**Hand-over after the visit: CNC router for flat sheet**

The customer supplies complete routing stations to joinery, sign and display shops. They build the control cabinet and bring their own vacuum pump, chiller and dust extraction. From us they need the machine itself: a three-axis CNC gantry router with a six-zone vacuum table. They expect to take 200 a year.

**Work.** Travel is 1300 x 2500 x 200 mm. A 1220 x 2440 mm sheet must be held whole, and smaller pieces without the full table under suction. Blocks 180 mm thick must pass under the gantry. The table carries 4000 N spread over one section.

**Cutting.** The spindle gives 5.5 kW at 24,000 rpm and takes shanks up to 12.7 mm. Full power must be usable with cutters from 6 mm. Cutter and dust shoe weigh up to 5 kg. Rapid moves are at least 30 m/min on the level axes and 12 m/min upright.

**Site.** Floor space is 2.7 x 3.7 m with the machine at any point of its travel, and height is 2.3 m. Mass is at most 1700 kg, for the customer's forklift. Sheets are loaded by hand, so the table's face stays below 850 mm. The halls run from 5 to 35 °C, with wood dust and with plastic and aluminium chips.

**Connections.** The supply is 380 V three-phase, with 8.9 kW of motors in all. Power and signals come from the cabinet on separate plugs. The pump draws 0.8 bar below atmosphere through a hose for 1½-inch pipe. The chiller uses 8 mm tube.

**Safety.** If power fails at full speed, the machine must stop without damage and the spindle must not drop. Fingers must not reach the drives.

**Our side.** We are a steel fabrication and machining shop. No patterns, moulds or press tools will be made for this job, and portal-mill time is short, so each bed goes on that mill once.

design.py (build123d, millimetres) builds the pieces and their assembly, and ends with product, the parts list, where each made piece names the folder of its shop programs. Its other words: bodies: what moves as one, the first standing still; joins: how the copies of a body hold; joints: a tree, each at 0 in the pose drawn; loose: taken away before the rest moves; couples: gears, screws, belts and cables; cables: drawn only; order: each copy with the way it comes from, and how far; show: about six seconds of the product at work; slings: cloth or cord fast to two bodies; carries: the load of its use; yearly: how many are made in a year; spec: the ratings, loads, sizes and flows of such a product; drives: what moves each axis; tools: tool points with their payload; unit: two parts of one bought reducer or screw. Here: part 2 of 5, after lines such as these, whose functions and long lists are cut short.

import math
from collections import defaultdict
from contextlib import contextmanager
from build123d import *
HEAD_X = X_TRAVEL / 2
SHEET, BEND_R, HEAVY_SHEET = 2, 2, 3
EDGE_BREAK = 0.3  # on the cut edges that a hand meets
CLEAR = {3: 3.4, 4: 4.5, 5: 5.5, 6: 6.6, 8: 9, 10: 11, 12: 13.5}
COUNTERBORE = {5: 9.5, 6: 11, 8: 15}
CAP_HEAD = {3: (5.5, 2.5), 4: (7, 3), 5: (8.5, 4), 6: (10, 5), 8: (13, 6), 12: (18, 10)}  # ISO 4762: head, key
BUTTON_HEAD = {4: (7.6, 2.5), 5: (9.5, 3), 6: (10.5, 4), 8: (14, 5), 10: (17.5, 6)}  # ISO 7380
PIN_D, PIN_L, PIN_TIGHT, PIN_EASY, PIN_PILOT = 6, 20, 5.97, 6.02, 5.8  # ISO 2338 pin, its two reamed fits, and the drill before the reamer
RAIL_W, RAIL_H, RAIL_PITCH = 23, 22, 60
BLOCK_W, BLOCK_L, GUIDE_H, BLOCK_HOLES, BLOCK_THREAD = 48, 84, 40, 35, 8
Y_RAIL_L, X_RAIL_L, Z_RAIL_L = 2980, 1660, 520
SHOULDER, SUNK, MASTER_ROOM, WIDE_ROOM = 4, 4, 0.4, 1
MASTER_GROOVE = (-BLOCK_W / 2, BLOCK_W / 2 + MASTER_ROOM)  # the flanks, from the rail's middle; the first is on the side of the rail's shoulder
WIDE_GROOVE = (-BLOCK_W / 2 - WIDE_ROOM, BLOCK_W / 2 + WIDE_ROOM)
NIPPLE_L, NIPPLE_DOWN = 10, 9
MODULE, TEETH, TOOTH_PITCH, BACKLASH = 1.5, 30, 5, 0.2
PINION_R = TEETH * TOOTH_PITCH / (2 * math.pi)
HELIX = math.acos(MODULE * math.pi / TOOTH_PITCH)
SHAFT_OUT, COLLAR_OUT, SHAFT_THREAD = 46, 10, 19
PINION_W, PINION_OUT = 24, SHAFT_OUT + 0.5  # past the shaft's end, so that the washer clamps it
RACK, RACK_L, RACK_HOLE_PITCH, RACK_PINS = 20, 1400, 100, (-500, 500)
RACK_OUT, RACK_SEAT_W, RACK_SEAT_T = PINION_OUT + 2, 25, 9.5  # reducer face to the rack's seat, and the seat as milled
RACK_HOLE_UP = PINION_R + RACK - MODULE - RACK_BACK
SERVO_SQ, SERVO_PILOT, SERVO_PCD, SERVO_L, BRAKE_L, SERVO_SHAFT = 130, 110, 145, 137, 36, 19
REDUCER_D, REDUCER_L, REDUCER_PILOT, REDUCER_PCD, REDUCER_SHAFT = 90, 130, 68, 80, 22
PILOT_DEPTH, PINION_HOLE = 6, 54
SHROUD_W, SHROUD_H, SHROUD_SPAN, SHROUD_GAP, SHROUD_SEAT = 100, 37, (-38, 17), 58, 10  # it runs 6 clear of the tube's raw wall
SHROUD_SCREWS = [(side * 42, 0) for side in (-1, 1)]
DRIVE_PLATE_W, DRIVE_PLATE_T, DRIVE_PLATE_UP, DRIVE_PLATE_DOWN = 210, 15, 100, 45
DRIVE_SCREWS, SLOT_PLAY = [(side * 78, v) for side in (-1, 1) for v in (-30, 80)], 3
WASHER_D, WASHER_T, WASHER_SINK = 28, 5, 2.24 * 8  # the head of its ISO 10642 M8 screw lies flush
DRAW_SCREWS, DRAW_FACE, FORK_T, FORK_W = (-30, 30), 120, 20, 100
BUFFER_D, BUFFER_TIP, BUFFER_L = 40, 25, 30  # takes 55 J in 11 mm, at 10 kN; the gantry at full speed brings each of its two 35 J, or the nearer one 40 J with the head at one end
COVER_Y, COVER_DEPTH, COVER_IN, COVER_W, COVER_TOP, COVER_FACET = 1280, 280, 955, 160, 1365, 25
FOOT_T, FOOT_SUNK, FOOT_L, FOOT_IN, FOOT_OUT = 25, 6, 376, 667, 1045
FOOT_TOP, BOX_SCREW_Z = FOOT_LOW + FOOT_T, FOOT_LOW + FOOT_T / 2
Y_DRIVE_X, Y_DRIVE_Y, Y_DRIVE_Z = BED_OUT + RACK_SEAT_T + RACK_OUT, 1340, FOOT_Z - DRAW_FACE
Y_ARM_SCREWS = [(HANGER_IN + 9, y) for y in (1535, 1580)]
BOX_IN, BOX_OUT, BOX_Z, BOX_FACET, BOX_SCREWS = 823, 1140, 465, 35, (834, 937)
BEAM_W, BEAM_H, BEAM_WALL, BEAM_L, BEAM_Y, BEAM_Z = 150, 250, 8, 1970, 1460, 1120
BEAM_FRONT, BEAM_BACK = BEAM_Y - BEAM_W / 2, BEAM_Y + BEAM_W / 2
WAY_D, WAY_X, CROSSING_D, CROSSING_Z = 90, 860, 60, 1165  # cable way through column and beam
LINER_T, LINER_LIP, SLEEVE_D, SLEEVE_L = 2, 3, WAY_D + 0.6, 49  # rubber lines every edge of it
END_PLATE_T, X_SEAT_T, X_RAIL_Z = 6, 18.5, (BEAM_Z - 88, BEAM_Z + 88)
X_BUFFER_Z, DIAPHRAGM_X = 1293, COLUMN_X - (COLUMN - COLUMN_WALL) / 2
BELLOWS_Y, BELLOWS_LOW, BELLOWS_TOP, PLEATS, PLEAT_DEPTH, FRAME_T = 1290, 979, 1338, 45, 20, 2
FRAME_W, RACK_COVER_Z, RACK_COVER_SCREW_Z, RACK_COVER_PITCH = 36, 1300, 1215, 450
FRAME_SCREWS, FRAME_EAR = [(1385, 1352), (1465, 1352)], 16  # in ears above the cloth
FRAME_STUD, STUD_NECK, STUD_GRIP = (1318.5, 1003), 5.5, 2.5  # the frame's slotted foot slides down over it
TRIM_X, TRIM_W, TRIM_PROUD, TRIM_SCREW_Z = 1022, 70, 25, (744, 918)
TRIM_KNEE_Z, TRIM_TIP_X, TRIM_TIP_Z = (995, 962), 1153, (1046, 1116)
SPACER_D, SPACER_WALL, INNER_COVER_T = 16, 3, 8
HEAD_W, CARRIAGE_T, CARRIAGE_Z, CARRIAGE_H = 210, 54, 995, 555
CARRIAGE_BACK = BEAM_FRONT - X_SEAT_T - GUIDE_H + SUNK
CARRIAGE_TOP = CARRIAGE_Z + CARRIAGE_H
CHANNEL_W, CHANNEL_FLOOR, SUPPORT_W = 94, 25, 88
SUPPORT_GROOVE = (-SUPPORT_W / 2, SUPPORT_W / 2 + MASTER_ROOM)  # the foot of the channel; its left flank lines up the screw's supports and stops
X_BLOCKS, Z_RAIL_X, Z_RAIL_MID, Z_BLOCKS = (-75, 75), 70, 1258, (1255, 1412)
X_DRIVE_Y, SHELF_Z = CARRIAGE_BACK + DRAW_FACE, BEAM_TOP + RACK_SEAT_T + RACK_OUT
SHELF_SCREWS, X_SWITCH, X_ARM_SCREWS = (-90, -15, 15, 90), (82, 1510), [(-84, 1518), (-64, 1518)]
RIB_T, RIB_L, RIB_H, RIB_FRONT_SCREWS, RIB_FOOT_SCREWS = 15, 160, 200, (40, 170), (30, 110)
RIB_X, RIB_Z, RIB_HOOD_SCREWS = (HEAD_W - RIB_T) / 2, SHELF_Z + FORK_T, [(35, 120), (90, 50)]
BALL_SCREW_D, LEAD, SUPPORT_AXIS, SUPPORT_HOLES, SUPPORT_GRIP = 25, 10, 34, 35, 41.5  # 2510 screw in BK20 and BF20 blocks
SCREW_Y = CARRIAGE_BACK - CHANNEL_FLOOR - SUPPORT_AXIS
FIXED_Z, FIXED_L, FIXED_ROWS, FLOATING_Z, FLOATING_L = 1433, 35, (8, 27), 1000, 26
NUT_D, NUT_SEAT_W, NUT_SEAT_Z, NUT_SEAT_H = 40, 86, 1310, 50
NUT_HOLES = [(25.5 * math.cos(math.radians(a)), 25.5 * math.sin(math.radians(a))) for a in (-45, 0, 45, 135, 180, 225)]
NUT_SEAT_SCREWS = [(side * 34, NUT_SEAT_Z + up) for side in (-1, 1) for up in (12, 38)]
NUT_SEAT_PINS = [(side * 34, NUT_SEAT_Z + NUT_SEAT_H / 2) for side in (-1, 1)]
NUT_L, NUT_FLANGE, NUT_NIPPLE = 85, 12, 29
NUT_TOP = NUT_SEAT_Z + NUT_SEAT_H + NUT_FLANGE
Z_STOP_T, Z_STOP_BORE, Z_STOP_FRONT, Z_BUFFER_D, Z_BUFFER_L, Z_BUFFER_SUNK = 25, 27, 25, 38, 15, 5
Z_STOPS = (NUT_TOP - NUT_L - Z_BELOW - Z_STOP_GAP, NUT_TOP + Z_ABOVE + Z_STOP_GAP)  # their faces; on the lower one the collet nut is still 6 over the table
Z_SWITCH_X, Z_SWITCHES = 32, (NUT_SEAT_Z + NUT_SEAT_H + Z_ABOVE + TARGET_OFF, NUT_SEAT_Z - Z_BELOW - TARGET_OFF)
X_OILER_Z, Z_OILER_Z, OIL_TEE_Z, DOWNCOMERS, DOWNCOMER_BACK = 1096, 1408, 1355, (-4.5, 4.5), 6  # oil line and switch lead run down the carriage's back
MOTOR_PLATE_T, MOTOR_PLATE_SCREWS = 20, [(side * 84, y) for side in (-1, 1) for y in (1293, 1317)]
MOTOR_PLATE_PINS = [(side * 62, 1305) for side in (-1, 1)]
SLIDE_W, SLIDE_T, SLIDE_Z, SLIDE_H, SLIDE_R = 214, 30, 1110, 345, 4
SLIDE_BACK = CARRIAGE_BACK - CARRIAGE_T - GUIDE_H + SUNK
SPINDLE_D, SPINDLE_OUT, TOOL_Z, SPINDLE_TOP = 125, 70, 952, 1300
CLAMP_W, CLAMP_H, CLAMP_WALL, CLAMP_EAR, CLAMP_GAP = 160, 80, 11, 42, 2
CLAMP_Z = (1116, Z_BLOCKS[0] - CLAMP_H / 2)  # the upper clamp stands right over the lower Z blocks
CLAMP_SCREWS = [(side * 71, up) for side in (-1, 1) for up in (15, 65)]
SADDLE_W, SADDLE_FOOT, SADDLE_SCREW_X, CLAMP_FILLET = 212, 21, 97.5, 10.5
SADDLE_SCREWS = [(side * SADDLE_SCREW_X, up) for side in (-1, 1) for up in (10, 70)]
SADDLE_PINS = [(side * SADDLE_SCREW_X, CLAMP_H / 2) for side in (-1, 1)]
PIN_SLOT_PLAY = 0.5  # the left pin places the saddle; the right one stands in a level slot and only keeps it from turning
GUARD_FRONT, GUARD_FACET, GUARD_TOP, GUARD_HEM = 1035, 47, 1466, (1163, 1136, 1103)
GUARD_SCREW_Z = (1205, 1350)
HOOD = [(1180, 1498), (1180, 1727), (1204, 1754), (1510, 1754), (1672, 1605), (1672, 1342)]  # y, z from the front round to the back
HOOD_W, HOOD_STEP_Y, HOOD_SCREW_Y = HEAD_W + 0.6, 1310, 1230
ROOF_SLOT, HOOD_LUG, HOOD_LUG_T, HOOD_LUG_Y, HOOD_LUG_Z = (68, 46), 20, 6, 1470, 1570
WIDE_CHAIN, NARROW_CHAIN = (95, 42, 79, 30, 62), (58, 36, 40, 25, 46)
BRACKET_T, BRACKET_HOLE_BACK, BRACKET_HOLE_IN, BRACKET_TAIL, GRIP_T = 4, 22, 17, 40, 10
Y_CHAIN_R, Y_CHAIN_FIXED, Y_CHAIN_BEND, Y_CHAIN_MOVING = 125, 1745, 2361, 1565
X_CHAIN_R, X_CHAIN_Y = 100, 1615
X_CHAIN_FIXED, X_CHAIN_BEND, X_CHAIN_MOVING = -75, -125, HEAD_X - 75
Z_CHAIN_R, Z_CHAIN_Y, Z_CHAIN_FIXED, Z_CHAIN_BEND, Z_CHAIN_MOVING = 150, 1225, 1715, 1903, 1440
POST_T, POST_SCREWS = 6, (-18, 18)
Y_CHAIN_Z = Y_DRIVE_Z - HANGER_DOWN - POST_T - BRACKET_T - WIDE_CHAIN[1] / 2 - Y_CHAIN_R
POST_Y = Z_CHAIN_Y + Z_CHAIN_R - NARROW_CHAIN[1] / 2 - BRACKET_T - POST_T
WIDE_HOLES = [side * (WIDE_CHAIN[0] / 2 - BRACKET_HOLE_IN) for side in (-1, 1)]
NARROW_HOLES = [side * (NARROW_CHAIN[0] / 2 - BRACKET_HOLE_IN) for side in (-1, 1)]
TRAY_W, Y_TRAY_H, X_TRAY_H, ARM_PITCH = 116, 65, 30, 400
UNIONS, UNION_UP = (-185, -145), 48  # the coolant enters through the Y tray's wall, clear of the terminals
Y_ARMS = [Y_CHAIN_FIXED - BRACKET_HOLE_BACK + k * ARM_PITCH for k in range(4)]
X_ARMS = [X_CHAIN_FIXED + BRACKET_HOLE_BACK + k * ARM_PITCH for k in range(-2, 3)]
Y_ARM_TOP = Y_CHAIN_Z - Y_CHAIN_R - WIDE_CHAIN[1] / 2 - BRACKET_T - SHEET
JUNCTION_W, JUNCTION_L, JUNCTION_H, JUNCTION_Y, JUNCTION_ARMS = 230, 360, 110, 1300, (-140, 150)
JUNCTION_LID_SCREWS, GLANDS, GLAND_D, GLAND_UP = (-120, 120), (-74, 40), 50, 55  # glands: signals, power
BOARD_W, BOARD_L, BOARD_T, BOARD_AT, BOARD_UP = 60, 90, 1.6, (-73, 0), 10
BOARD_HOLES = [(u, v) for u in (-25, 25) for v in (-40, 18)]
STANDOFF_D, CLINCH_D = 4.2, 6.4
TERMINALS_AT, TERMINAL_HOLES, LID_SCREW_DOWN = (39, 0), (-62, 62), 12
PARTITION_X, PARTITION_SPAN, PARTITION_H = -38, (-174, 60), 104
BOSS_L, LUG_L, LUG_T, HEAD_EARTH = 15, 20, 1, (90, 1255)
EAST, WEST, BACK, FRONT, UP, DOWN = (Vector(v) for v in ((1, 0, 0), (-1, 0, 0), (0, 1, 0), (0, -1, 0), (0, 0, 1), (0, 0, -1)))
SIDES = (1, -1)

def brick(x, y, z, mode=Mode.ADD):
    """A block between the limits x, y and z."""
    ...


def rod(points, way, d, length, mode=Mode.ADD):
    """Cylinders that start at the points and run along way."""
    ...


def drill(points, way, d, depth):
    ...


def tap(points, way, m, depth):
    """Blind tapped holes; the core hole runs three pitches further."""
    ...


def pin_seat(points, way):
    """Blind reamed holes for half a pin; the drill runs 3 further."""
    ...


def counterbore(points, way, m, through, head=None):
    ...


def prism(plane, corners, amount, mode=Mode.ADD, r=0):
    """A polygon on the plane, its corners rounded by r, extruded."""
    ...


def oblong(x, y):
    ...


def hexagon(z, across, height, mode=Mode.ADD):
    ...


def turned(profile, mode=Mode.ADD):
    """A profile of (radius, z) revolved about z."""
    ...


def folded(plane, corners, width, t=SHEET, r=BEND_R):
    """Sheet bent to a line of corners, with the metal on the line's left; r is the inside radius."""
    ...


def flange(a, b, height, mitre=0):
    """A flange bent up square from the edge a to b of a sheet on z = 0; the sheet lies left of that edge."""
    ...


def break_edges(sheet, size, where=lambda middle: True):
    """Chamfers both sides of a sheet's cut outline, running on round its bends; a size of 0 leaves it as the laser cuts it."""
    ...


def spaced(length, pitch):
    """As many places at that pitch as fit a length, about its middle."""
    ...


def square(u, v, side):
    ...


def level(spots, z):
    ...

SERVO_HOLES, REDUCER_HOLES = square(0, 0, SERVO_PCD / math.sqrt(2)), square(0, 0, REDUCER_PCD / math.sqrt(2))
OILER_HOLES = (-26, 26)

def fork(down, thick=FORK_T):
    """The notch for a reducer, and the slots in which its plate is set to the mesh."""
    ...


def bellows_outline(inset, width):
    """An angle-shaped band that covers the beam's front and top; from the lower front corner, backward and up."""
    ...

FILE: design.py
def make_bellows_frame():
    """Hooks over a stud below, and is screwed by two ears that stand above the cloth."""
    ears = [(y - BELLOWS_Y, z - BELLOWS_LOW) for y, z in FRAME_SCREWS]
    stud = (FRAME_STUD[0] - BELLOWS_Y, FRAME_STUD[1] - BELLOWS_LOW)
    with BuildPart() as frame:
        with BuildSketch():
            Polygon(*bellows_outline(0, FRAME_W), align=None)
            for u, v in ears:
                SlotCenterPoint((u, v - FRAME_EAR / 2), (u, v), FRAME_EAR)
            with Locations(*ears):
                Circle(CLEAR[4] / 2, mode=Mode.SUBTRACT)
            SlotCenterPoint((stud[0], 0), stud, STUD_NECK + 0.5, mode=Mode.SUBTRACT)
            with Locations((BEAM_Y - BELLOWS_Y, X_BUFFER_Z - BELLOWS_LOW)):
                Rectangle(BUFFER_D, BUFFER_D, mode=Mode.SUBTRACT)  # the buffer passes
        extrude(amount=FRAME_T)
    return frame.part


# ---------------------------------------------------------------- rack drives
def make_drive_plate():
    """Carries a reducer on its face z = 0; two screws in its edge draw the pinion into the rack."""
    with BuildPart() as plate:
        outline = oblong((-DRIVE_PLATE_W / 2, DRIVE_PLATE_W / 2), (-DRIVE_PLATE_DOWN, DRIVE_PLATE_UP))
        prism(Plane.XY, outline, DRIVE_PLATE_T, r=4)
        turned([(0, 0), (REDUCER_PILOT / 2 + 0.5, 0), (REDUCER_PILOT / 2, 0.5), (REDUCER_PILOT / 2, PILOT_DEPTH), (0, PILOT_DEPTH)], Mode.SUBTRACT)  # H7
        Hole(PINION_HOLE / 2)
        counterbore(level(REDUCER_HOLES, DRIVE_PLATE_T), DOWN, 6, DRIVE_PLATE_T, head=6)
        drill(level(SHROUD_SCREWS, DRIVE_PLATE_T), DOWN, 5, DRIVE_PLATE_T)
        drill(level(DRIVE_SCREWS, DRIVE_PLATE_T), DOWN, 8, DRIVE_PLATE_T)
        tap([(u, DRIVE_PLATE_UP, DRIVE_PLATE_T / 2) for u in DRAW_SCREWS], FRONT, 6, 22)
    return plate.part


def make_pinion_guard():
    """Surrounds the pinion to within 6 of the rack, so that no finger reaches the mesh."""
    with BuildPart() as guard:
        prism(Plane.XY, oblong((-SHROUD_W / 2, SHROUD_W / 2), SHROUD_SPAN), SHROUD_H, r=3)
        with BuildSketch():
            SlotCenterPoint((0, SHROUD_SPAN[1]), (0, 0), SHROUD_GAP)
        extrude(amount=SHROUD_H, mode=Mode.SUBTRACT)
        counterbore(level(SHROUD_SCREWS, SHROUD_H), DOWN, 5, SHROUD_H, SHROUD_H - SHROUD_SEAT)
    return guard.part


def make_pinion_washer():
    with BuildPart() as washer:
        Cylinder(WASHER_D / 2, WASHER_T, align=(Align.CENTER, Align.CENTER, Align.MIN))
        chamfer(washer.edges().sort_by(Axis.Z)[-1], 0.5)
        with Locations((0, 0, WASHER_T)):
            CounterSinkHole(CLEAR[8] / 2, WASHER_SINK / 2, counter_sink_angle=90)
    return washer.part


# ---------------------------------------------------------------- gantry covers
def faceted(width, depth, facet):
    """Plan of a cover that is open towards -x and has both outer corners cut."""
    half = depth / 2
    return [(0, -half), (width - facet, -half), (width, facet - half), (width, half - facet), (width - facet, half), (0, half)]


COVER_Z = FOOT_TOP + SHEET
COVER_PLAN = faceted(COVER_W, COVER_DEPTH, COVER_FACET)


def make_end_cover():
    with BuildPart() as cover:
        folded(Plane.XY, COVER_PLAN, COVER_TOP - SHEET - COVER_Z)
        drill([(TRIM_X - COVER_IN, -COVER_DEPTH / 2, z - COVER_Z) for z in TRIM_SCREW_Z], BACK, CLEAR[8], COVER_DEPTH)
    return cover.part


def make_end_cover_lid(edge=EDGE_BREAK):
    with BuildPart() as lid:
        prism(Plane.XY, COVER_PLAN, SHEET, r=BEND_R)
        break_edges(lid, edge, where=lambda middle: middle.Z > SHEET / 2)
    return lid.part


def make_foot_box(edge=EDGE_BREAK):
    depth = FOOT_L + 2 * SHEET
    with BuildPart() as box:
        folded(Plane.XY, faceted(BOX_OUT - BOX_IN, depth, BOX_FACET), FOOT_TOP - BOX_Z)
        break_edges(box, edge)
        drill([(x - BOX_IN, -depth / 2, BOX_SCREW_Z - BOX_Z) for x in BOX_SCREWS], BACK, CLEAR[5], depth)
    return box.part


def make_foot_box_ledge(edge=EDGE_BREAK):
    """The end cover stands on it."""
    half = COVER_DEPTH / 2 - SHEET + 0.5
    with BuildPart() as ledge:
        prism(Plane.XY, faceted(BOX_OUT - COVER_IN, FOOT_L + 2 * SHEET, BOX_FACET), SHEET, r=BEND_R)
        brick((0, FOOT_OUT - COVER_IN), (-half, half), (0, SHEET), Mode.SUBTRACT)
        break_edges(ledge, edge, where=lambda middle: middle.Z > SHEET / 2)
    return ledge.part


def trim_arm():
    """The upright with the angled arm: a shallow pan whose face is z = 0. x runs outward from its screws, y up from its foot."""
    edge, half = BEND_R + SHEET, TRIM_W / 2
    wall, tip = COVER_IN + COVER_W - TRIM_X, TRIM_TIP_X - TRIM_X
    low, high = (z - COVER_Z for z in TRIM_TIP_Z)
    inner_knee, outer_knee = Vector(edge - half, TRIM_KNEE_Z[0] - COVER_Z - 2), Vector(half - edge, TRIM_KNEE_Z[1] - COVER_Z + 2)
    under, over = Vector(tip, low + edge), Vector(wall + 2 * edge, high)
    rise, fall = (under - outer_knee).normalized(), (inner_knee - over).normalized()
    with BuildPart() as arm:
        prism(Plane.XY, [(edge - half, 1), (half - edge, 1), outer_knee, under, (tip, high), over, inner_knee], SHEET)
        flange((half - edge, 1), outer_knee - BACK * edge, TRIM_PROUD)
        flange(outer_knee + rise * edge, under - rise * 3 * edge, TRIM_PROUD, mitre=TRIM_PROUD)
        flange(over + fall * 3 * edge, inner_knee, TRIM_PROUD)
        flange(inner_knee - BACK, (edge - half, 1), TRIM_PROUD)
        drill([(0, z - COVER_Z, 0) for z in TRIM_SCREW_Z], UP, CLEAR[8], SHEET)
    return arm.part


def make_left_trim_arm():
    return trim_arm()


def make_right_trim_arm():
    with BuildPart() as arm:
        mirror(trim_arm(), about=Plane.YZ)
    return arm.part


def make_trim_bar():
    """Joins the tips of the front and rear trim arms along the end cover's side."""
    length = COVER_DEPTH + 2 * (TRIM_PROUD - SHEET)
    out, high = TRIM_TIP_X - COVER_IN - COVER_W, TRIM_TIP_Z[1] - TRIM_TIP_Z[0]
    with BuildPart() as bar:
        folded(Plane.XZ.offset(-length / 2), [(1, 0), (out, 0), (out, high), (1, high)], length)
    return bar.part


def make_trim_spacer():
    with BuildPart() as spacer:
        Cylinder(SPACER_D / 2, TRIM_PROUD - SHEET, align=(Align.CENTER, Align.CENTER, Align.MIN))
        Hole(SPACER_D / 2 - SPACER_WALL)
    return spacer.part


# ---------------------------------------------------------------- carriage and slide: x to the right, y up from the plate's foot, z forward
X_BLOCK_SCREWS = [spot for u in X_BLOCKS for z in X_RAIL_Z for spot in square(u, z - CARRIAGE_Z, BLOCK_HOLES)]
Z_RAIL_SCREWS = [(side * Z_RAIL_X, Z_RAIL_MID + v - CARRIAGE_Z) for side in SIDES for v in spaced(Z_RAIL_L, RAIL_PITCH)]
SUPPORT_SCREWS = [(side * SUPPORT_HOLES, z - CARRIAGE_Z) for side in SIDES for z in (FLOATING_Z + FLOATING_L / 2, *(FIXED_Z + v for v in FIXED_ROWS))]
Z_STOP_SCREWS = [(side * SUPPORT_HOLES, z + away * Z_STOP_T / 2 - CARRIAGE_Z) for side in SIDES for z, away in zip(Z_STOPS, (-1, 1))]
CARRIAGE_SHELF_SCREWS = [(u, SHELF_Z + FORK_T / 2 - CARRIAGE_Z) for u in SHELF_SCREWS]
CARRIAGE_RIB_SCREWS = [(side * RIB_X, RIB_Z + v - CARRIAGE_Z) for side in SIDES for v in RIB_FRONT_SCREWS]
CARRIAGE_DRAW_SCREWS = [(u, SHELF_Z - DRIVE_PLATE_T / 2 - CARRIAGE_Z) for u in DRAW_SCREWS]
CARRIAGE_SEAT, SLIDE_SEAT = 18, 11  # metal under the heads of the screws that go backward
Z_BLOCK_SCREWS = [spot for side in SIDES for z in Z_BLOCKS for spot in square(side * Z_RAIL_X, z - SLIDE_Z, BLOCK_HOLES)]
SLIDE_NUT_SCREWS = [(u, z - SLIDE_Z) for u, z in NUT_SEAT_SCREWS]
SLIDE_SADDLE_SCREWS, SLIDE_SADDLE_PINS = ([(u, z + v - SLIDE_Z) for z in CLAMP_Z for u, v in spots] for spots in (SADDLE_SCREWS, SADDLE_PINS))
X_GROOVES = [[z - CARRIAGE_Z + flank for flank in groove] for z, groove in zip(X_RAIL_Z, (WIDE_GROOVE, MASTER_GROOVE))]
Z_GROOVES = [[side * Z_RAIL_X + flank for flank in groove] for side, groove in zip(SIDES, (MASTER_GROOVE, WIDE_GROOVE))]
Z_NIPPLES = [(z + end * (BLOCK_L / 2 + NIPPLE_L), end) for z, end in zip(Z_BLOCKS, SIDES)]
OIL_WAY_D, OIL_TURN, OIL_TEE_HOLE = 9, 15, -12
SLIDE_OIL_WAYS = [(side * Z_RAIL_X, z + end * OIL_TURN - SLIDE_Z) for side in SIDES for z, end in Z_NIPPLES] + [(0, NUT_TOP - NUT_FLANGE / 2 - SLIDE_Z)]


def make_carriage():
    """X blocks in two grooves of its back, Z rails against the shoulders of its two lands, the ball screw in the channel between them."""
    half, face, length = HEAD_W / 2, CARRIAGE_T + SHOULDER, (0, CARRIAGE_H)
    with BuildPart() as plate:
        brick((-half, half), length, (0, face))
        for side in SIDES:
            brick((side * (Z_RAIL_X - RAIL_W / 2), side * half), length, (CARRIAGE_T, face), Mode.SUBTRACT)
        brick((-CHANNEL_W / 2, CHANNEL_W / 2), length, (CHANNEL_FLOOR + SHOULDER, face), Mode.SUBTRACT)
        brick(SUPPORT_GROOVE, length, (CHANNEL_FLOOR, face), Mode.SUBTRACT)
        for flanks in X_GROOVES:
            brick((-half, half), flanks, (0, SUNK), Mode.SUBTRACT)
        counterbore(level(X_BLOCK_SCREWS, CARRIAGE_T), DOWN, 6, CARRIAGE_T, CARRIAGE_T - SUNK - CARRIAGE_SEAT)
        drill(level(X_BLOCK_SCREWS, face), DOWN, COUNTERBORE[6], SHOULDER)
        counterbore(level(CARRIAGE_RIB_SCREWS + CARRIAGE_DRAW_SCREWS + CARRIAGE_SHELF_SCREWS, CARRIAGE_T), DOWN, 6, CARRIAGE_T, CARRIAGE_T - CARRIAGE_SEAT)
        tap(level(Z_RAIL_SCREWS, CARRIAGE_T), DOWN, 6, 15)
        drill(level(SUPPORT_SCREWS + Z_STOP_SCREWS, CHANNEL_FLOOR), DOWN, 8, CHANNEL_FLOOR)
        oil_screws = [(u, X_OILER_Z - CARRIAGE_Z) for u in OILER_HOLES] + [(DOWNCOMERS[0] + OIL_TEE_HOLE, OIL_TEE_Z - CARRIAGE_Z)]
        drill(level(oil_screws, CHANNEL_FLOOR), DOWN, 5, CHANNEL_FLOOR)
        drill([(Z_SWITCH_X, z - CARRIAGE_Z, CHANNEL_FLOOR) for z in Z_SWITCHES], DOWN, 12, CHANNEL_FLOOR)  # M12 x 1
        tap([(u, CARRIAGE_H, CARRIAGE_BACK - y) for u, y in MOTOR_PLATE_SCREWS], FRONT, 8, 18)
        pin_seat([(u, CARRIAGE_H, CARRIAGE_BACK - y) for u, y in MOTOR_PLATE_PINS], FRONT)
        for side in SIDES:
            tap([(side * half, FRAME_STUD[1] - CARRIAGE_Z, CARRIAGE_BACK - FRAME_STUD[0])], WEST * side, 4, 9)
    return plate.part


SHELF_RIB_SCREWS = [(side * RIB_X, DRAW_FACE - v) for side in SIDES for v in RIB_FOOT_SCREWS]


def make_shelf():
    """Reaches back over the beam and carries the X drive, whose axis is its origin; x to the left, y forward"""
    half, down = HEAD_W / 2, BEAM_BACK - X_DRIVE_Y
    with BuildPart() as shelf:
        brick((-half, half), (-down, DRAW_FACE), (0, FORK_T))
        fork(down)
        counterbore(level(SHELF_RIB_SCREWS, 0), UP, 6, FORK_T)
        drill([(-X_SWITCH[0], X_DRIVE_Y - X_SWITCH[1], 0)], UP, 12, FORK_T)  # M12 x 1
        drill([(-u, X_DRIVE_Y - y, 0) for u, y in X_ARM_SCREWS], UP, 6, FORK_T)
        drill([(u, DRAW_FACE - DOWNCOMER_BACK, 0) for u in DOWNCOMERS], UP, CLEAR[6], FORK_T)
        tap([(u, DRAW_FACE, FORK_T / 2) for u in SHELF_SCREWS], FRONT, 6, 16)
    return shelf.part


def make_shelf_rib():
    """x runs backward from the carriage, y up from the shelf"""
    with BuildPart() as rib:
        prism(Plane.XY.offset(-RIB_T / 2), [(0, 0), (RIB_L, 0), (RIB_L, 25), (30, RIB_H), (0, RIB_H)], RIB_T)
        tap([(0, v, 0) for v in RIB_FRONT_SCREWS], EAST, 6, 16)
        tap([(u, 0, 0) for u in RIB_FOOT_SCREWS], BACK, 6, 16)
        drill(level(RIB_HOOD_SCREWS, RIB_T / 2), DOWN, 5, RIB_T)
        drill([(y - CARRIAGE_BACK, z - RIB_Z, RIB_T / 2) for y, z in FRAME_SCREWS], DOWN, 4, RIB_T)
    return rib.part


def make_z_motor_plate():
    """Lies on the carriage; its origin is on the ball screw's axis"""
    half, back, pilot = HEAD_W / 2, POST_Y - SCREW_Y, SERVO_PILOT / 2
    with BuildPart() as plate:
        prism(Plane.XY, oblong((-half, half), (-70, back)), MOTOR_PLATE_T, r=4)
        turned([(0, 0), (pilot, 0), (pilot, MOTOR_PLATE_T - 0.5), (pilot + 0.5, MOTOR_PLATE_T), (0, MOTOR_PLATE_T)], Mode.SUBTRACT)  # H7
        drill(level(SERVO_HOLES, MOTOR_PLATE_T), DOWN, 8, MOTOR_PLATE_T)
        drill([(HEAD_EARTH[0], HEAD_EARTH[1] - SCREW_Y, MOTOR_PLATE_T)], DOWN, 6, MOTOR_PLATE_T)  # earth screw, its seat left bare
        counterbore([(u, y - SCREW_Y, MOTOR_PLATE_T) for u, y in MOTOR_PLATE_SCREWS], DOWN, 8, MOTOR_PLATE_T)
        drill([(u, y - SCREW_Y, MOTOR_PLATE_T) for u, y in MOTOR_PLATE_PINS], DOWN, PIN_EASY, MOTOR_PLATE_T)
        tap([(u, back, MOTOR_PLATE_T / 2) for u in POST_SCREWS], FRONT, 6, 13)
        for side in SIDES:
            tap([(side * half, HOOD_SCREW_Y - SCREW_Y, MOTOR_PLATE_T / 2)], WEST * side, 5, 11)
    return plate.part


def make_nut_seat():
    """Its origin is on the ball screw's axis"""
    front, bore = SLIDE_BACK - SCREW_Y, NUT_D / 2
    with BuildPart() as block:
        prism(Plane.XY, oblong((-NUT_SEAT_W / 2, NUT_SEAT_W / 2), (front, SUPPORT_AXIS - 6)), NUT_SEAT_H, r=2)
        turned([(0, 0), (bore, 0), (bore, NUT_SEAT_H - 0.5), (bore + 0.5, NUT_SEAT_H), (0, NUT_SEAT_H)], Mode.SUBTRACT)  # H7
        tap(level(NUT_HOLES, NUT_SEAT_H), DOWN, 6, 16)
        tap([(u, front, z - NUT_SEAT_Z) for u, z in NUT_SEAT_SCREWS], BACK, 8, 17)
        pin_seat([(u, front, z - NUT_SEAT_Z) for u, z in NUT_SEAT_PINS], BACK)
    return block.part


def make_z_stop():
    """Stands in the carriage's channel, clear of the screw, and holds a buffer ring against the ball nut"""
    with BuildPart() as block:
        prism(Plane.XY.offset(-Z_STOP_T), oblong((-SUPPORT_W / 2, SUPPORT_W / 2), (-Z_STOP_FRONT, SUPPORT_AXIS)), Z_STOP_T, r=1)
        CounterBoreHole(Z_STOP_BORE / 2, Z_BUFFER_D / 2, Z_BUFFER_SUNK)
        deep = Z_STOP_FRONT + SUPPORT_AXIS
        counterbore([(side * SUPPORT_HOLES, -Z_STOP_FRONT, -Z_STOP_T / 2) for side in SIDES], BACK, 8, deep, deep - SUPPORT_GRIP)
    return block.part


def make_slide():
    half = SLIDE_W / 2
    with BuildPart() as plate:
        prism(Plane.XY, oblong((-half, half), (0, SLIDE_H)), SLIDE_T, r=SLIDE_R)
        for flanks in Z_GROOVES:
            brick(flanks, (0, SLIDE_H), (0, SUNK), Mode.SUBTRACT)
        counterbore(level(Z_BLOCK_SCREWS, SLIDE_T), DOWN, 6, SLIDE_T, SLIDE_T - SUNK - CARRIAGE_SEAT)
        counterbore(level(SLIDE_NUT_SCREWS, SLIDE_T), DOWN, 8, SLIDE_T, SLIDE_T - SLIDE_SEAT)
        tap(level(SLIDE_SADDLE_SCREWS, SLIDE_T), DOWN, 8, 17)
        pin_seat(level(SLIDE_SADDLE_PINS, SLIDE_T), DOWN)
        drill([(u, z - SLIDE_Z, SLIDE_T) for u, z in NUT_SEAT_PINS], DOWN, PIN_EASY, SLIDE_T)
        drill(level(SLIDE_OIL_WAYS, SLIDE_T), DOWN, OIL_WAY_D, SLIDE_T)
        tap([(0, Z_OILER_Z + v - SLIDE_Z, SLIDE_T) for v in OILER_HOLES], DOWN, 5, 16)
        tap([(u, SLIDE_H, SLIDE_T / 2) for u in POST_SCREWS], FRONT, 6, 15)
        for side in SIDES:
            tap([(side * half, z - SLIDE_Z, SLIDE_T / 2) for z in GUARD_SCREW_Z], WEST * side, 5, 11)
    return plate.part


def make_clamp_saddle():
    """The rear half of a spindle clamp, bore 125 H7; its origin is on the spindle's axis. Its foot is pinned to the slide, and screwed from the front."""
    with BuildPart() as saddle:
        with BuildSketch() as outline:
            with Locations((0, SPINDLE_OUT)):
                Rectangle(CLAMP_W, SPINDLE_OUT - CLAMP_GAP / 2, align=(Align.CENTER, Align.MAX))
                Rectangle(SADDLE_W, SADDLE_FOOT, align=(Align.CENTER, Align.MAX))
            fillet(outline.vertices().group_by(Axis.Y)[1].sort_by(Axis.X)[1:3], CLAMP_FILLET)
            Circle(SPINDLE_D / 2, mode=Mode.SUBTRACT)
        extrude(amount=CLAMP_H)
        tap([(u, CLAMP_GAP / 2, v) for u, v in CLAMP_SCREWS], BACK, 6, 16)
        drill([(u, SPINDLE_OUT, v) for u, v in SADDLE_SCREWS], FRONT, CLEAR[8], SADDLE_FOOT)
        in_hole, in_slot = SADDLE_PINS
        with BuildSketch(Plane.XZ.offset(-SPINDLE_OUT)):
            with Locations(in_hole):
                Circle(PIN_EASY / 2)
            with Locations(in_slot):
                SlotCenterToCenter(2 * PIN_SLOT_PLAY, PIN_EASY)
        extrude(amount=SADDLE_FOOT, mode=Mode.SUBTRACT)
    return saddle.part


def make_clamp_cap():
    with BuildPart() as cap:
        with BuildSketch() as outline:
            Circle(SPINDLE_D / 2 + CLAMP_WALL)
            Rectangle(CLAMP_W, 2 * CLAMP_EAR)
            fillet([corner for corner in outline.vertices() if abs(corner.X) < SPINDLE_D / 2], CLAMP_FILLET)
            Circle(SPINDLE_D / 2, mode=Mode.SUBTRACT)
            split(bisect_by=Plane.XZ.offset(CLAMP_GAP / 2))
        extrude(amount=CLAMP_H)
        drill([(u, -CLAMP_GAP / 2, v) for u, v in CLAMP_SCREWS], FRONT, CLEAR[6], CLAMP_EAR)
    return cap.part


def make_spindle_cover(edge=EDGE_BREAK):
    """Faceted, open above and below; its hem falls from the front to the back. Its origin is the top of its front."""
    half, deep = SLIDE_W / 2 + SHEET, SLIDE_BACK - GUARD_FRONT
    plan = [(-half, deep), (-half, GUARD_FACET), (GUARD_FACET - half, 0), (half - GUARD_FACET, 0), (half, GUARD_FACET), (half, deep)]
    front, facet, back = (z - GUARD_TOP for z in GUARD_HEM)
    slant = GUARD_FACET * math.sqrt(2)
    facet_hem = [(-3, front), (4, front), (slant - 4, facet), (slant + 3, facet), (slant + 3, back), (-3, back)]
    side_hem = [(0, facet), (GUARD_FACET + 8, facet), (deep, back), (0, back)]
    with BuildPart() as cover:
        folded(Plane.XY.offset(back), plan, -back)
        brick((GUARD_FACET - half, half - GUARD_FACET), (0, GUARD_FACET), (back, front), Mode.SUBTRACT)
        for side in SIDES:
            on_facet = Plane((side * (half - GUARD_FACET), 0), x_dir=(side, 1, 0), z_dir=(1, -side, 0))
            prism(on_facet.offset(-6), facet_hem, 12, Mode.SUBTRACT)
        prism(Plane.YZ.offset(-half), side_hem, 2 * half, Mode.SUBTRACT)
        break_edges(cover, edge)
        drill([(-half, deep - SLIDE_T / 2, z - GUARD_TOP) for z in GUARD_SCREW_Z], EAST, CLEAR[5], 2 * half)
    return cover.part


HOOD_OUTLINE = [(y - HOOD[0][0], z - HOOD[0][1]) for y, z in HOOD]
HOOD_SCREWS = [(HOOD_SCREW_Y, CARRIAGE_TOP + MOTOR_PLATE_T / 2)] + [(CARRIAGE_BACK + u, RIB_Z + v) for u, v in RIB_HOOD_SCREWS]
DOOR_SCREWS = [(HOOD_LUG_Y, HOOD[2][1] - SHEET - HOOD_LUG / 2), (HOOD[-1][0] - SHEET - HOOD_LUG / 2, HOOD_LUG_Z)]
ROOF, ROOF_CHAIN = HOOD_OUTLINE[2][1], Z_CHAIN_Y + Z_CHAIN_R - HOOD[0][0]


def make_hood():
    """Front, roof and back of the hood over the Z and X motors. The Z chain's slot opens to the right: with the door off, the hood draws off to the left, and all lines stay on."""
    wide, long = ROOF_SLOT
    with BuildPart() as hood:
        folded(Plane.YZ.offset(-HOOD_W / 2), HOOD_OUTLINE[::-1], HOOD_W)
        prism(Plane.XY.offset(ROOF - SHEET), oblong((-wide / 2, HOOD_W), (ROOF_CHAIN - long / 2, ROOF_CHAIN + long / 2)), SHEET, Mode.SUBTRACT, r=4)
    return hood.part


def hood_side(screws, edge):
    step, foot = HOOD_STEP_Y - HOOD[0][0], HOOD_OUTLINE[-1][1]
    with BuildPart() as side:
        prism(Plane.XY, HOOD_OUTLINE + [(step, foot), (step, 0)], SHEET, r=BEND_R + SHEET)
        drill([(y - HOOD[0][0], z - HOOD[0][1], 0) for y, z in screws], UP, CLEAR[5], SHEET)
        with BuildSketch():
            for y, z in FRAME_SCREWS:  # the ears of the bellows' frame
                SlotCenterPoint((y - HOOD[0][0], foot), (y - HOOD[0][0], z - HOOD[0][1]), FRAME_EAR + 2)
        extrude(amount=SHEET, mode=Mode.SUBTRACT)
        break_edges(side, edge)
    return side.part


def make_hood_side(edge=EDGE_BREAK):
    return hood_side(HOOD_SCREWS, edge)


def make_hood_door(edge=EDGE_BREAK):
    """The hood's right side, with a tongue that closes the slot in the roof"""
    half, root = ROOF_SLOT[1] / 2 - 0.5, ROOF - BEND_R - SHEET
    with BuildPart() as door:
        mirror(hood_side(HOOD_SCREWS + DOOR_SCREWS, edge), about=Plane.YZ)
        brick((-ROOF_CHAIN - half - SHEET, -ROOF_CHAIN + half + SHEET), (root, ROOF), (0, SHEET), Mode.SUBTRACT)
        flange((half - ROOF_CHAIN, root), (-half - ROOF_CHAIN, root), SHEET + (HOOD_W - ROOF_SLOT[0]) / 2)
    return door.part

def make_hood_lug():
    with BuildPart() as lug:
        Box(HOOD_LUG, HOOD_LUG, HOOD_LUG_T, align=(Align.CENTER, Align.CENTER, Align.MIN))
        Hole(5 / 2)  # M5
    return lug.part


# ---------------------------------------------------------------- chain trays, arms and terminal box
def chain_tray(span, height, arms, edge, unions=()):
    half = TRAY_W / 2
    with BuildPart() as tray:
        folded(Plane.YZ.offset(span[0]), [(-half, height), (-half, 0), (half, 0), (half, height)], span[1] - span[0])
        break_edges(tray, edge)
        drill([(x, u, 0) for x in arms for u in WIDE_HOLES], UP, CLEAR[6], SHEET)
        for x in unions:
            drill([(x, -half, UNION_UP)], BACK, 16.5, SHEET)
    return tray.part


def make_y_chain_tray(edge=EDGE_BREAK):
    return chain_tray((-230, 1420), Y_TRAY_H, [y - Y_ARMS[0] for y in Y_ARMS], edge, UNIONS)


def make_x_chain_tray(edge=EDGE_BREAK):
    return chain_tray((-900, 780), X_TRAY_H, X_ARMS, edge)


def make_y_chain_arm():
    """Under the right hanger; its origin is over the middle of the chain's end."""
    with BuildPart() as arm:
        prism(Plane.XY, oblong((Y_DRIVE_X - WAY_X, 55), (-42, 30)), POST_T, r=4)
        drill([(x - WAY_X, y - Y_CHAIN_MOVING, 0) for x, y in Y_ARM_SCREWS], UP, CLEAR[5], POST_T)
        drill([(u, -BRACKET_HOLE_BACK, 0) for u in WIDE_HOLES], UP, 5, POST_T)
    return arm.part


def make_x_chain_arm():
    """On the shelf; its origin is over the middle of the chain's end."""
    spots = [(HEAD_X + u - X_CHAIN_MOVING, y - X_CHAIN_Y) for u, y in X_ARM_SCREWS]
    with BuildPart() as arm:
        prism(Plane.XY, [(-22, -112), (23, -112), (23, -70), (40, -52), (40, 52), (-22, 52)], POST_T, r=4)
        drill(level(spots, 0), UP, CLEAR[6], POST_T)
        drill([(BRACKET_HOLE_BACK, u, 0) for u in WIDE_HOLES], UP, 5, POST_T)
    return arm.part


def make_z_chain_post():
    top = Z_CHAIN_FIXED - CARRIAGE_TOP
    with BuildPart() as plate:
        prism(Plane.XY, oblong((-30, 30), (0, top)), POST_T, r=4)
        drill([(u, MOTOR_PLATE_T / 2, 0) for u in POST_SCREWS], UP, CLEAR[6], POST_T)
        drill([(u, top - BRACKET_HOLE_BACK, 0) for u in NARROW_HOLES], UP, 5, POST_T)
    return plate.part


def make_z_chain_arm():
    """Reaches forward from the slide's top edge, whose middle is its origin."""
    front = Z_CHAIN_Y - Z_CHAIN_R + NARROW_CHAIN[1] / 2 + BRACKET_T - (SLIDE_BACK - SLIDE_T / 2)
    holes = Z_CHAIN_MOVING - BRACKET_HOLE_BACK - SLIDE_Z - SLIDE_H
    with BuildPart() as arm:
        folded(Plane.YZ.offset(-30), [(front + POST_T, holes - 15), (front + POST_T, 0), (SLIDE_T / 2, 0)], 60, t=POST_T, r=1.5 * POST_T)
        drill([(u, 0, 0) for u in POST_SCREWS], UP, CLEAR[6], POST_T)
        drill([(u, front, holes) for u in NARROW_HOLES], BACK, 5, POST_T)
    return arm.part


JUNCTION_FLOOR_SCREWS = [(u, v) for u in WIDE_HOLES for v in JUNCTION_ARMS]
STANDOFFS = [(BOARD_AT[0] + u, BOARD_AT[1] + v) for u, v in BOARD_HOLES]
TERMINAL_NUTS = [(TERMINALS_AT[0] + u, TERMINALS_AT[1]) for u in TERMINAL_HOLES]
WINDOW_UP, WINDOW = Y_CHAIN_Z - Y_CHAIN_R - Y_ARM_TOP, (90, 32)


def make_terminal_box():
    """Its four corner slits are closed with sealant, which is not drawn"""
    edge = BEND_R + SHEET
    floor = oblong((edge - JUNCTION_W / 2, JUNCTION_W / 2 - edge), (edge - JUNCTION_L / 2, JUNCTION_L / 2 - edge))
    with BuildPart() as box:
        prism(Plane.XY, floor, SHEET)
        for a, b in zip(floor, floor[1:] + floor[:1]):
            relief = (Vector(b) - Vector(a)).normalized()
            flange(Vector(a) + relief, Vector(b) - relief, JUNCTION_H)
        drill(level(JUNCTION_FLOOR_SCREWS, 0), UP, CLEAR[5], SHEET)
        drill(level(STANDOFFS, 0), UP, STANDOFF_D, SHEET)
        drill(level(TERMINAL_NUTS, 0), UP, CLINCH_D, SHEET)
        drill([(u, -JUNCTION_L / 2, GLAND_UP) for u in GLANDS], BACK, GLAND_D + 0.5, SHEET)
        drill([(-JUNCTION_W / 2, v, JUNCTION_H - LID_SCREW_DOWN) for v in JUNCTION_LID_SCREWS], EAST, CLINCH_D, JUNCTION_W)
        window = oblong((-WINDOW[0] / 2, WINDOW[0] / 2), (WINDOW_UP - WINDOW[1] / 2, WINDOW_UP + WINDOW[1] / 2))
        prism(Plane.XZ.offset(-JUNCTION_L / 2), window, SHEET, Mode.SUBTRACT, r=5)
    return box.part


def make_box_partition():
    """Parts the 380 V terminals from the encoder leads and the switch board."""
    with BuildPart() as wall:
        prism(Plane.XY, oblong(PARTITION_SPAN, (0, PARTITION_H)), SHEET, r=BEND_R)
    return wall.part


def make_terminal_box_lid(edge=EDGE_BREAK):
    """Its origin lies on the box's rim."""
    half, top = JUNCTION_W / 2 + SHEET, BEND_R + SHEET
    with BuildPart() as lid:
        folded(Plane.XZ.offset(-JUNCTION_L / 2), [(half, -22), (half, top), (-half, top), (-half, -22)], JUNCTION_L)
        break_edges(lid, edge)
        drill([(-half, v, -LID_SCREW_DOWN) for v in JUNCTION_LID_SCREWS], EAST, CLEAR[6], 2 * half)
    return lid.part


def make_switch_board():
    """Fuses the 24 V of the five inductive switches, shows their state and gathers them on one plug."""
    with BuildPart() as board:
        Box(BOARD_W, BOARD_L, BOARD_T, align=(Align.CENTER, Align.CENTER, Align.MIN))
        drill(level(BOARD_HOLES, 0), UP, 3.2, BOARD_T)
    return board.part


# ---------------------------------------------------------------- bought parts
def shank(m, length):
    tip = min(0.6, 0.12 * m)
    return [(m / 2, 0), (m / 2, tip - length), (m / 2 - tip, -length), (0, -length)]


def make_cap_screw(m, length):
    head, key = CAP_HEAD[m]
    with BuildPart() as screw:
        turned([(0, m), (0.45 * head, m), (head / 2, 0.9 * m), (head / 2, 0), *shank(m, length)])
        hexagon(0.45 * m, key, m, Mode.SUBTRACT)
    return screw.part


def make_button_screw(m, length):
    (head, key), high = BUTTON_HEAD[m], 0.55 * m
    with BuildPart() as screw:
        turned([(0, high), (0.23 * head, high), (0.45 * head, 0.4 * high), (head / 2, 0.15 * high), (head / 2, 0), *shank(m, length)])
        hexagon(0.4 * high, key, high, Mode.SUBTRACT)
    return screw.part


def make_countersunk_screw(m, length):
    with BuildPart() as screw:
        turned([(0, 0), (1.12 * m, 0), (m / 2, -0.62 * m), *shank(m, length)[1:]])
        hexagon(-0.4 * m, BUTTON_HEAD[m][1], m, Mode.SUBTRACT)
    return screw.part


def make_nut(m, across, height):
    with BuildPart() as nut:
        hexagon(0, across, height)
        Hole(m / 2)
    return nut.part


def make_ring(bore, outside, height):
    with BuildPart() as ring:
        Cylinder(outside / 2, height, align=(Align.CENTER, Align.CENTER, Align.MIN))
        Hole(bore / 2)
    return ring.part


def make_dowel(d, length):
    with BuildPart() as pin:
        Cylinder(d / 2, length, align=(Align.CENTER, Align.CENTER, Align.MIN))
        chamfer(pin.edges().filter_by(GeomType.CIRCLE), d / 10)
    return pin.part


def make_frame_stud():
    """A DIN 923 shoulder screw; its shoulder bears at z = 0."""
    top = STUD_GRIP + 2.4
    with BuildPart() as stud:
        turned([(0, top), (4.25, top), (4.25, STUD_GRIP), (STUD_NECK / 2, STUD_GRIP), (STUD_NECK / 2, 0), *shank(4, 6)])
        brick((-0.6, 0.6), (-5, 5), (top - 1.2, top), Mode.SUBTRACT)
    return stud.part


def make_grommet(hole, wall):
    """An open grommet, for a wall from z = 0 on."""
    r, lip = hole / 2, hole / 2 + LINER_LIP
    with BuildPart() as grommet:
        turned([(r - LINER_T, -LINER_LIP), (lip, -LINER_LIP), (lip, 0), (r, 0), (r, wall), (lip, wall), (lip, wall + LINER_LIP), (r - LINER_T, wall + LINER_LIP)])
        fillet(grommet.edges().filter_by(GeomType.CIRCLE).group_by(SortBy.RADIUS)[0], LINER_T)
    return grommet.part


def make_clinch_nut():
    with BuildPart() as nut:
        turned([(2.5, -0.9), (CLINCH_D / 2, -0.9), (CLINCH_D / 2, 0), (4.35, 0), (4.35, 2), (2.5, 2)])
    return nut.part


def make_levelling_foot():
    with BuildPart() as foot:
        turned([(0, 0), (35, 0), (35, 8), (14, 16), (10, 16), (10, 109), (9, 110), (0, 110)])
        hexagon(16, 24, 10)
    return foot.part


def make_buffer():
    with BuildPart() as buffer:
        turned([(0, BUFFER_L), (BUFFER_TIP / 2, BUFFER_L), (BUFFER_D / 2, 3), (BUFFER_D / 2, 0), *shank(8, 13)])
    return buffer.part


def rail_section(play=0):
    w, h = RAIL_W / 2 + play, RAIL_H + play
    half = [(w, 0), (w, 6), (w - 3.5, 9.5), (w - 3.5, 12.5), (w, 16), (w, h - 2), (w - 2, h)]
    return half + [(-u, v) for u, v in reversed(half)]


def make_rail(length):
    spots = [(x, 0, RAIL_H) for x in spaced(length, RAIL_PITCH)]
    with BuildPart() as rail:
        prism(Plane.YZ.offset(-length / 2), rail_section(), length)
        drill(spots, DOWN, 7, RAIL_H)
        drill(spots, DOWN, 11, 9)
    return rail.part


def make_block():
    """Ball block with end wipers, and an oil nipple at +x."""
    with BuildPart() as block:
        brick((-29, 29), (-BLOCK_W / 2, BLOCK_W / 2), (5.5, GUIDE_H))
        brick((-BLOCK_L / 2, BLOCK_L / 2), (1 - BLOCK_W / 2, BLOCK_W / 2 - 1), (6, GUIDE_H - 1.5))
        rod([(BLOCK_L / 2, 0, GUIDE_H - NIPPLE_DOWN)], EAST, 8, NIPPLE_L)
        prism(Plane.YZ.offset(-BLOCK_L / 2), rail_section(0.04), BLOCK_L, Mode.SUBTRACT)
        drill(level(square(0, 0, BLOCK_HOLES), GUIDE_H), DOWN, 6, BLOCK_THREAD)
    return block.part


PRESSURE = math.atan(math.tan(math.radians(20)) / math.cos(HELIX))  # in the plane of rotation


def make_rack():
    """Pitch line on the x axis, teeth towards -y, seat at z = 0; a gap lies at x = 0 half way up."""
    tip, root = (TOOTH_PITCH / 4 + depth * math.tan(PRESSURE) for depth in (MODULE + 0.5, -1.25 * MODULE))
    lean = RACK * math.tan(HELIX)
    with BuildPart() as rack:
        brick((-RACK_L / 2, RACK_L / 2), (-MODULE, RACK - MODULE), (0, RACK))
        counterbore([(x, RACK_HOLE_UP - PINION_R, RACK) for x in spaced(RACK_L, RACK_HOLE_PITCH)], DOWN, 6, RACK)
        drill([(x, RACK_HOLE_UP - PINION_R, RACK) for x in RACK_PINS], DOWN, PIN_EASY, RACK)
        with BuildSketch(Plane((-lean / 2, 0, 0))):
            with GridLocations(TOOTH_PITCH, 0, RACK_L // TOOTH_PITCH + 3, 1):
                Polygon((-tip, -MODULE - 0.5), (tip, -MODULE - 0.5), (root, 1.25 * MODULE), (-root, 1.25 * MODULE), align=None)
        extrude(amount=math.hypot(lean, RACK), dir=Vector(lean, 0, RACK).normalized(), mode=Mode.SUBTRACT)
    return rack.part


def make_pinion():
    """Helical, keyed; a tooth points to +y at the rack's middle."""
    involute = lambda a: math.tan(a) - a
    base, twist = PINION_R * math.cos(PRESSURE), math.tan(HELIX) / PINION_R
    radii = (PINION_R - 1.25 * MODULE, PINION_R - 0.6 * MODULE, PINION_R + 0.2 * MODULE, PINION_R + MODULE)
    flank = [(r, (TOOTH_PITCH / 2 - BACKLASH) / (2 * PINION_R) + involute(PRESSURE) - involute(math.acos(min(base / r, 1)))) for r in radii]
    tooth = [(r, -a) for r, a in flank] + flank[::-1]
    first = math.pi / 2 + twist * (RACK / 2 - RACK_OUT + PINION_OUT)
    turns = [(r, first + a + 2 * math.pi * k / TEETH) for k in range(TEETH) for r, a in tooth]
    outline = Face(Wire.make_polygon([(r * math.cos(a), r * math.sin(a)) for r, a in turns]))
    with BuildPart() as pinion:
        add(Solid.extrude_linear_with_rotation(outline, (0, 0, 0), (0, 0, PINION_W), -math.degrees(twist * PINION_W)))
        rod([(0, 0, PINION_W)], UP, 36, PINION_OUT - COLLAR_OUT - PINION_W)  # hub
        drill([(0, 0, 0)], UP, REDUCER_SHAFT, PINION_OUT)
        brick((-3, 3), (0, REDUCER_SHAFT / 2 + 2.8), (0, PINION_OUT), Mode.SUBTRACT)  # DIN 6885 key, 6 x 6
    return pinion.part


def cut_square(side, corner):
    a, b = side / 2, side / 2 - corner
    return [(a, b), (b, a), (-b, a), (-a, b), (-a, -b), (-b, -a), (b, -a), (a, -b)]


def make_reducer():
    """Output face at z = 0, motor flange above."""
    with BuildPart() as case:
        turned([(0, -5), (REDUCER_PILOT / 2 - 0.5, -5), (REDUCER_PILOT / 2 - 0.02, -4.5), (REDUCER_PILOT / 2 - 0.02, 0), (REDUCER_D / 2, 0), (REDUCER_D / 2, 95), (0, 95)])
        prism(Plane.XY.offset(95), cut_square(SERVO_SQ, 8), REDUCER_L - 95)
        turned([(0, -5), (17.55, -5), (17.55, 29.9), (32, 29.9), (32, 59.5), (22, 59.5), (22, REDUCER_L), (0, REDUCER_L)], Mode.SUBTRACT)
        drill([(0, 0, REDUCER_L)], DOWN, SERVO_PILOT, 7)
        drill(level(SERVO_HOLES, REDUCER_L), DOWN, 8, 18)
        drill(level(REDUCER_HOLES, 0), UP, 6, 12)
    return case.part


def make_reducer_output():
    """Planet carrier with the keyed output shaft."""
    r = REDUCER_SHAFT / 2
    with BuildPart() as shaft:
        turned([(0, -SHAFT_OUT), (r - 0.5, -SHAFT_OUT), (r, 0.5 - SHAFT_OUT), (r, -COLLAR_OUT), (17.5, -COLLAR_OUT), (17.5, 30), (31.5, 30), (31.5, 59.4), (0, 59.4)])
        brick((-3, 3), (0, r + 2.5), (2 - SHAFT_OUT, -2 - COLLAR_OUT))
        drill([(0, 0, -SHAFT_OUT)], UP, 8, SHAFT_THREAD)
    return shaft.part


def make_reducer_input():
    """Sun gear with the clamp hub for the motor's shaft."""
    with BuildPart() as hub:
        rod([(0, 0, 59.6)], UP, 43.9, 56)
        drill([(0, 0, 70)], UP, SERVO_SHAFT, 50)
        brick((0, 22), (-0.75, 0.75), (90, 120), Mode.SUBTRACT)
    return hub.part


PLUG_OUT, PLUG_BACK, POWER_PLUG_DOWN, ENCODER_PLUG_DOWN = 80, 20, 72, 17


def make_servo(length):
    """Flange face at z = 0; two keyed angle plugs on its +x side lead off to +y."""
    with BuildPart() as motor:
        prism(Plane.XY, cut_square(SERVO_SQ, 8), 12)
        prism(Plane.XY.offset(12), cut_square(SERVO_SQ, 42), length - 46)
        rod([(0, 0, length - 34)], UP, 104, 34)  # encoder cap
        rod([(0, 0, 0)], DOWN, SERVO_PILOT - 0.04, 6)
        for down, d in ((POWER_PLUG_DOWN, 18), (ENCODER_PLUG_DOWN, 14)):
            brick((45, PLUG_OUT + d / 2 + 1), (-d / 2 - 2, d / 2 + 2), (length - down - d / 2 - 2, length - down + d / 2 + 2))
            rod([(PLUG_OUT, 0, length - down)], BACK, d, PLUG_BACK)
        drill(level(SERVO_HOLES, 0), UP, CLEAR[8], 12)
        turned([(0, -6), (12.55, -6), (12.55, 19.9), (35.5, 19.9), (35.5, 80.1), (7.55, 80.1), (7.55, 121), (0, 121)], Mode.SUBTRACT)
    return motor.part


def make_rotor():
    r = SERVO_SHAFT / 2
    with BuildPart() as rotor:
        turned([(0, -58), (r - 0.5, -58), (r, -57.5), (r, -12), (12.5, -12), (12.5, 20), (35, 20), (35, 80), (7.5, 80), (7.5, 120), (0, 120)])
    return rotor.part


SCREW_TOP, COUPLING_Z, COUPLING_L = 1510, 1482, 58


def make_ball_screw():
    """Its origin is the lower face of the floating support; the ball track is left plain"""
    r, shoulder, top = BALL_SCREW_D / 2, FIXED_Z - FLOATING_Z, SCREW_TOP - FLOATING_Z
    end = COUPLING_Z - 1 - FLOATING_Z
    with BuildPart() as screw:
        turned([(0, 2), (9.5, 2), (10.01, 2.5), (10.01, 20), (r, 20), (r, shoulder), (10, shoulder), (10, end), (8.5, end), (8.5, top - 0.5), (8, top), (0, top)])
    return screw.part


def make_ball_nut():
    """Its flange stands on z = 0, and has an oil nipple at the front."""
    with BuildPart() as nut:
        with BuildSketch():
            Circle(31)
            Rectangle(62, 48, mode=Mode.INTERSECT)
        extrude(amount=NUT_FLANGE)
        rod([(0, 0, 0)], DOWN, NUT_D - 0.04, NUT_L - NUT_FLANGE)
        rod([(0, 0, NUT_FLANGE / 2)], FRONT, 8, NUT_NIPPLE)
        Hole(BALL_SCREW_D / 2 + 0.04)
        drill(level(NUT_HOLES, 0), UP, CLEAR[6], 12)
    return nut.part


def make_support(length, rows, races):
    """A support block with its bearings' outer rings; its foot lies towards +y."""
    half = [(SUPPORT_W / 2, SUPPORT_AXIS), (SUPPORT_W / 2, -16), (26, -16), (26, -26)]
    spots = [(side * SUPPORT_HOLES, -16, z) for side in SIDES for z in rows]
    with BuildPart() as block:
        prism(Plane.XY, half + [(-u, v) for u, v in reversed(half)], length)
        drill([(0, 0, 0)], UP, 31, length)
        drill([(0, 0, z - 4.05) for z in races], UP, 41.1, 8.1)
        drill(spots, BACK, CLEAR[8], 50)
        drill(spots, BACK, 14, 8.5)
    return block.part


def make_support_bearing(span, races):
    """The inner rings with their rows of balls."""
    with BuildPart() as rings:
        rod([(0, 0, span[0])], UP, 29, span[1] - span[0])
        rod([(0, 0, z - 4) for z in races], UP, 41, 8)
        Hole(10)
    return rings.part


def make_coupling():
    with BuildPart() as coupling:
        turned([(8.5, 0), (22, 0), (22, 22), (19, 22), (19, 36), (22, 36), (22, COUPLING_L), (SERVO_SHAFT / 2, COUPLING_L), (SERVO_SHAFT / 2, 29), (8.5, 29)])
        for z in (0, COUPLING_L - 18):
            brick((-0.75, 0.75), (-22, 0), (z, z + 18), Mode.SUBTRACT)
    return coupling.part


SPINDLE_PLUG, WATER_PORTS = (0, -40), [(-32, -32), (32, -32)]


def make_spindle_body():
    """The spindle's parts share one origin, the collet nut's face."""
    r, top = SPINDLE_D / 2, SPINDLE_TOP - TOOL_Z
    with BuildPart() as body:
        turned([(20.05, 94), (r, 94), (r, top - 2), (r - 2, top), (0, top), (0, 311), (15.05, 311), (15.05, 280.1), (30.5, 280.1), (30.5, 149.9), (20.05, 149.9)])
        rod([(*SPINDLE_PLUG, top)], UP, 28, 28)
        rod(level(WATER_PORTS, top), UP, 14, 22)
    return body.part


def make_spindle_ring():
    with BuildPart() as ring:
        turned([(20.5, 86), (61, 86), (61, 94), (20.5, 94)])
    return ring.part


def make_spindle_nose():
    with BuildPart() as cap:
        turned([(20.5, 40), (48, 40), (51, 43), (53, 68), (59, 72), (59, 86), (20.5, 86)])
    return cap.part


def make_spindle_shaft():
    """ER25 nose with its collet; M32 x 1.5."""
    with BuildPart() as shaft:
        turned([(3, 0), (9, 0), (9, 6), (16, 6), (16, 38), (20, 38), (20, 150), (30, 150), (30, 280), (15, 280), (15, 310), (0, 310), (0, 36), (3, 36)])
    return shaft.part


def make_collet_nut():
    with BuildPart() as nut:
        turned([(9.2, 0), (18, 0), (21, 3), (21, 21), (16, 21), (16, 6), (9.2, 6)])
        with PolarLocations(21, 6):
            Box(5, 5, 24, mode=Mode.SUBTRACT)
    return nut.part


def make_bellows(span, cloth):
    """Pleated cloth along x, with a lip at its rear; cloth is its thickness as seen across the pleats."""
    folds, length = [], span[1] - span[0]
    for k in range(2 * PLEATS + 1):
        inset, width = (0, PLEAT_DEPTH / 2) if k in (0, 2 * PLEATS) else (PLEAT_DEPTH * (k % 2), cloth)
        *front, (deep, under), (_, over), corner = bellows_outline(inset, width)
        back, lip = deep - inset, BELLOWS_TOP - BELLOWS_LOW - FRAME_W
        band = [*front, (back - width, under), (back - width, lip), (back, lip), (back, over), corner]
        folds.append(Wire.make_polygon([(k * length / (2 * PLEATS), y, z) for y, z in band]))
    with BuildPart() as bellows:
        add(Solid.make_loft(folds, ruled=True))
    return bellows.part


def make_chain(size, r, lower, upper, gap):
    """A drag chain that bends about the y axis; its two runs lead off to -x. gap is the opening between its lids."""
    width, height, inner_w, inner_h, pitch = size

    def band(thick, wide, mode):
        with BuildSketch(Plane.XZ) as side:
            Circle(r + thick / 2)
            Circle(r - thick / 2, mode=Mode.SUBTRACT)
            split(bisect_by=Plane.YZ)
            for run, z in ((lower, -r), (upper, r)):
                with Locations((-run / 2, z)):
                    Rectangle(run, thick)
        extrude(side.sketch, wide / 2, both=True, mode=mode)

    def station(s):
        turn = min(max(s - lower, 0) / r, math.pi)
        x = min(s - lower, 0) + r * math.sin(turn) - max(s - lower - math.pi * r, 0)
        return Pos(x, 0, -r * math.cos(turn)) * Rot(0, -math.degrees(turn), 0)

    length = lower + math.pi * r + upper
    joints = [length / 2 + s for s in spaced(length - 1.5 * pitch, pitch)]
    with BuildPart() as chain:
        band(height, width, Mode.ADD)
        band(inner_h, inner_w, Mode.SUBTRACT)
        with Locations(*[station(s) for s in joints]):
            Box(gap, inner_w, height + 8, mode=Mode.SUBTRACT)
        with Locations(*[station(s) * Pos(0, side * width / 2, 0) for s in joints for side in SIDES]):
            Box(2, 6, height + 8, mode=Mode.SUBTRACT)  # seams between the links
        with Locations(*[station(s + pitch / 3) * Pos(0, side * width / 2, 0) * Rot(90, 0, 0) for s in joints for side in SIDES]):
            Cylinder(5, 3, mode=Mode.SUBTRACT)  # pivots
    return chain.part
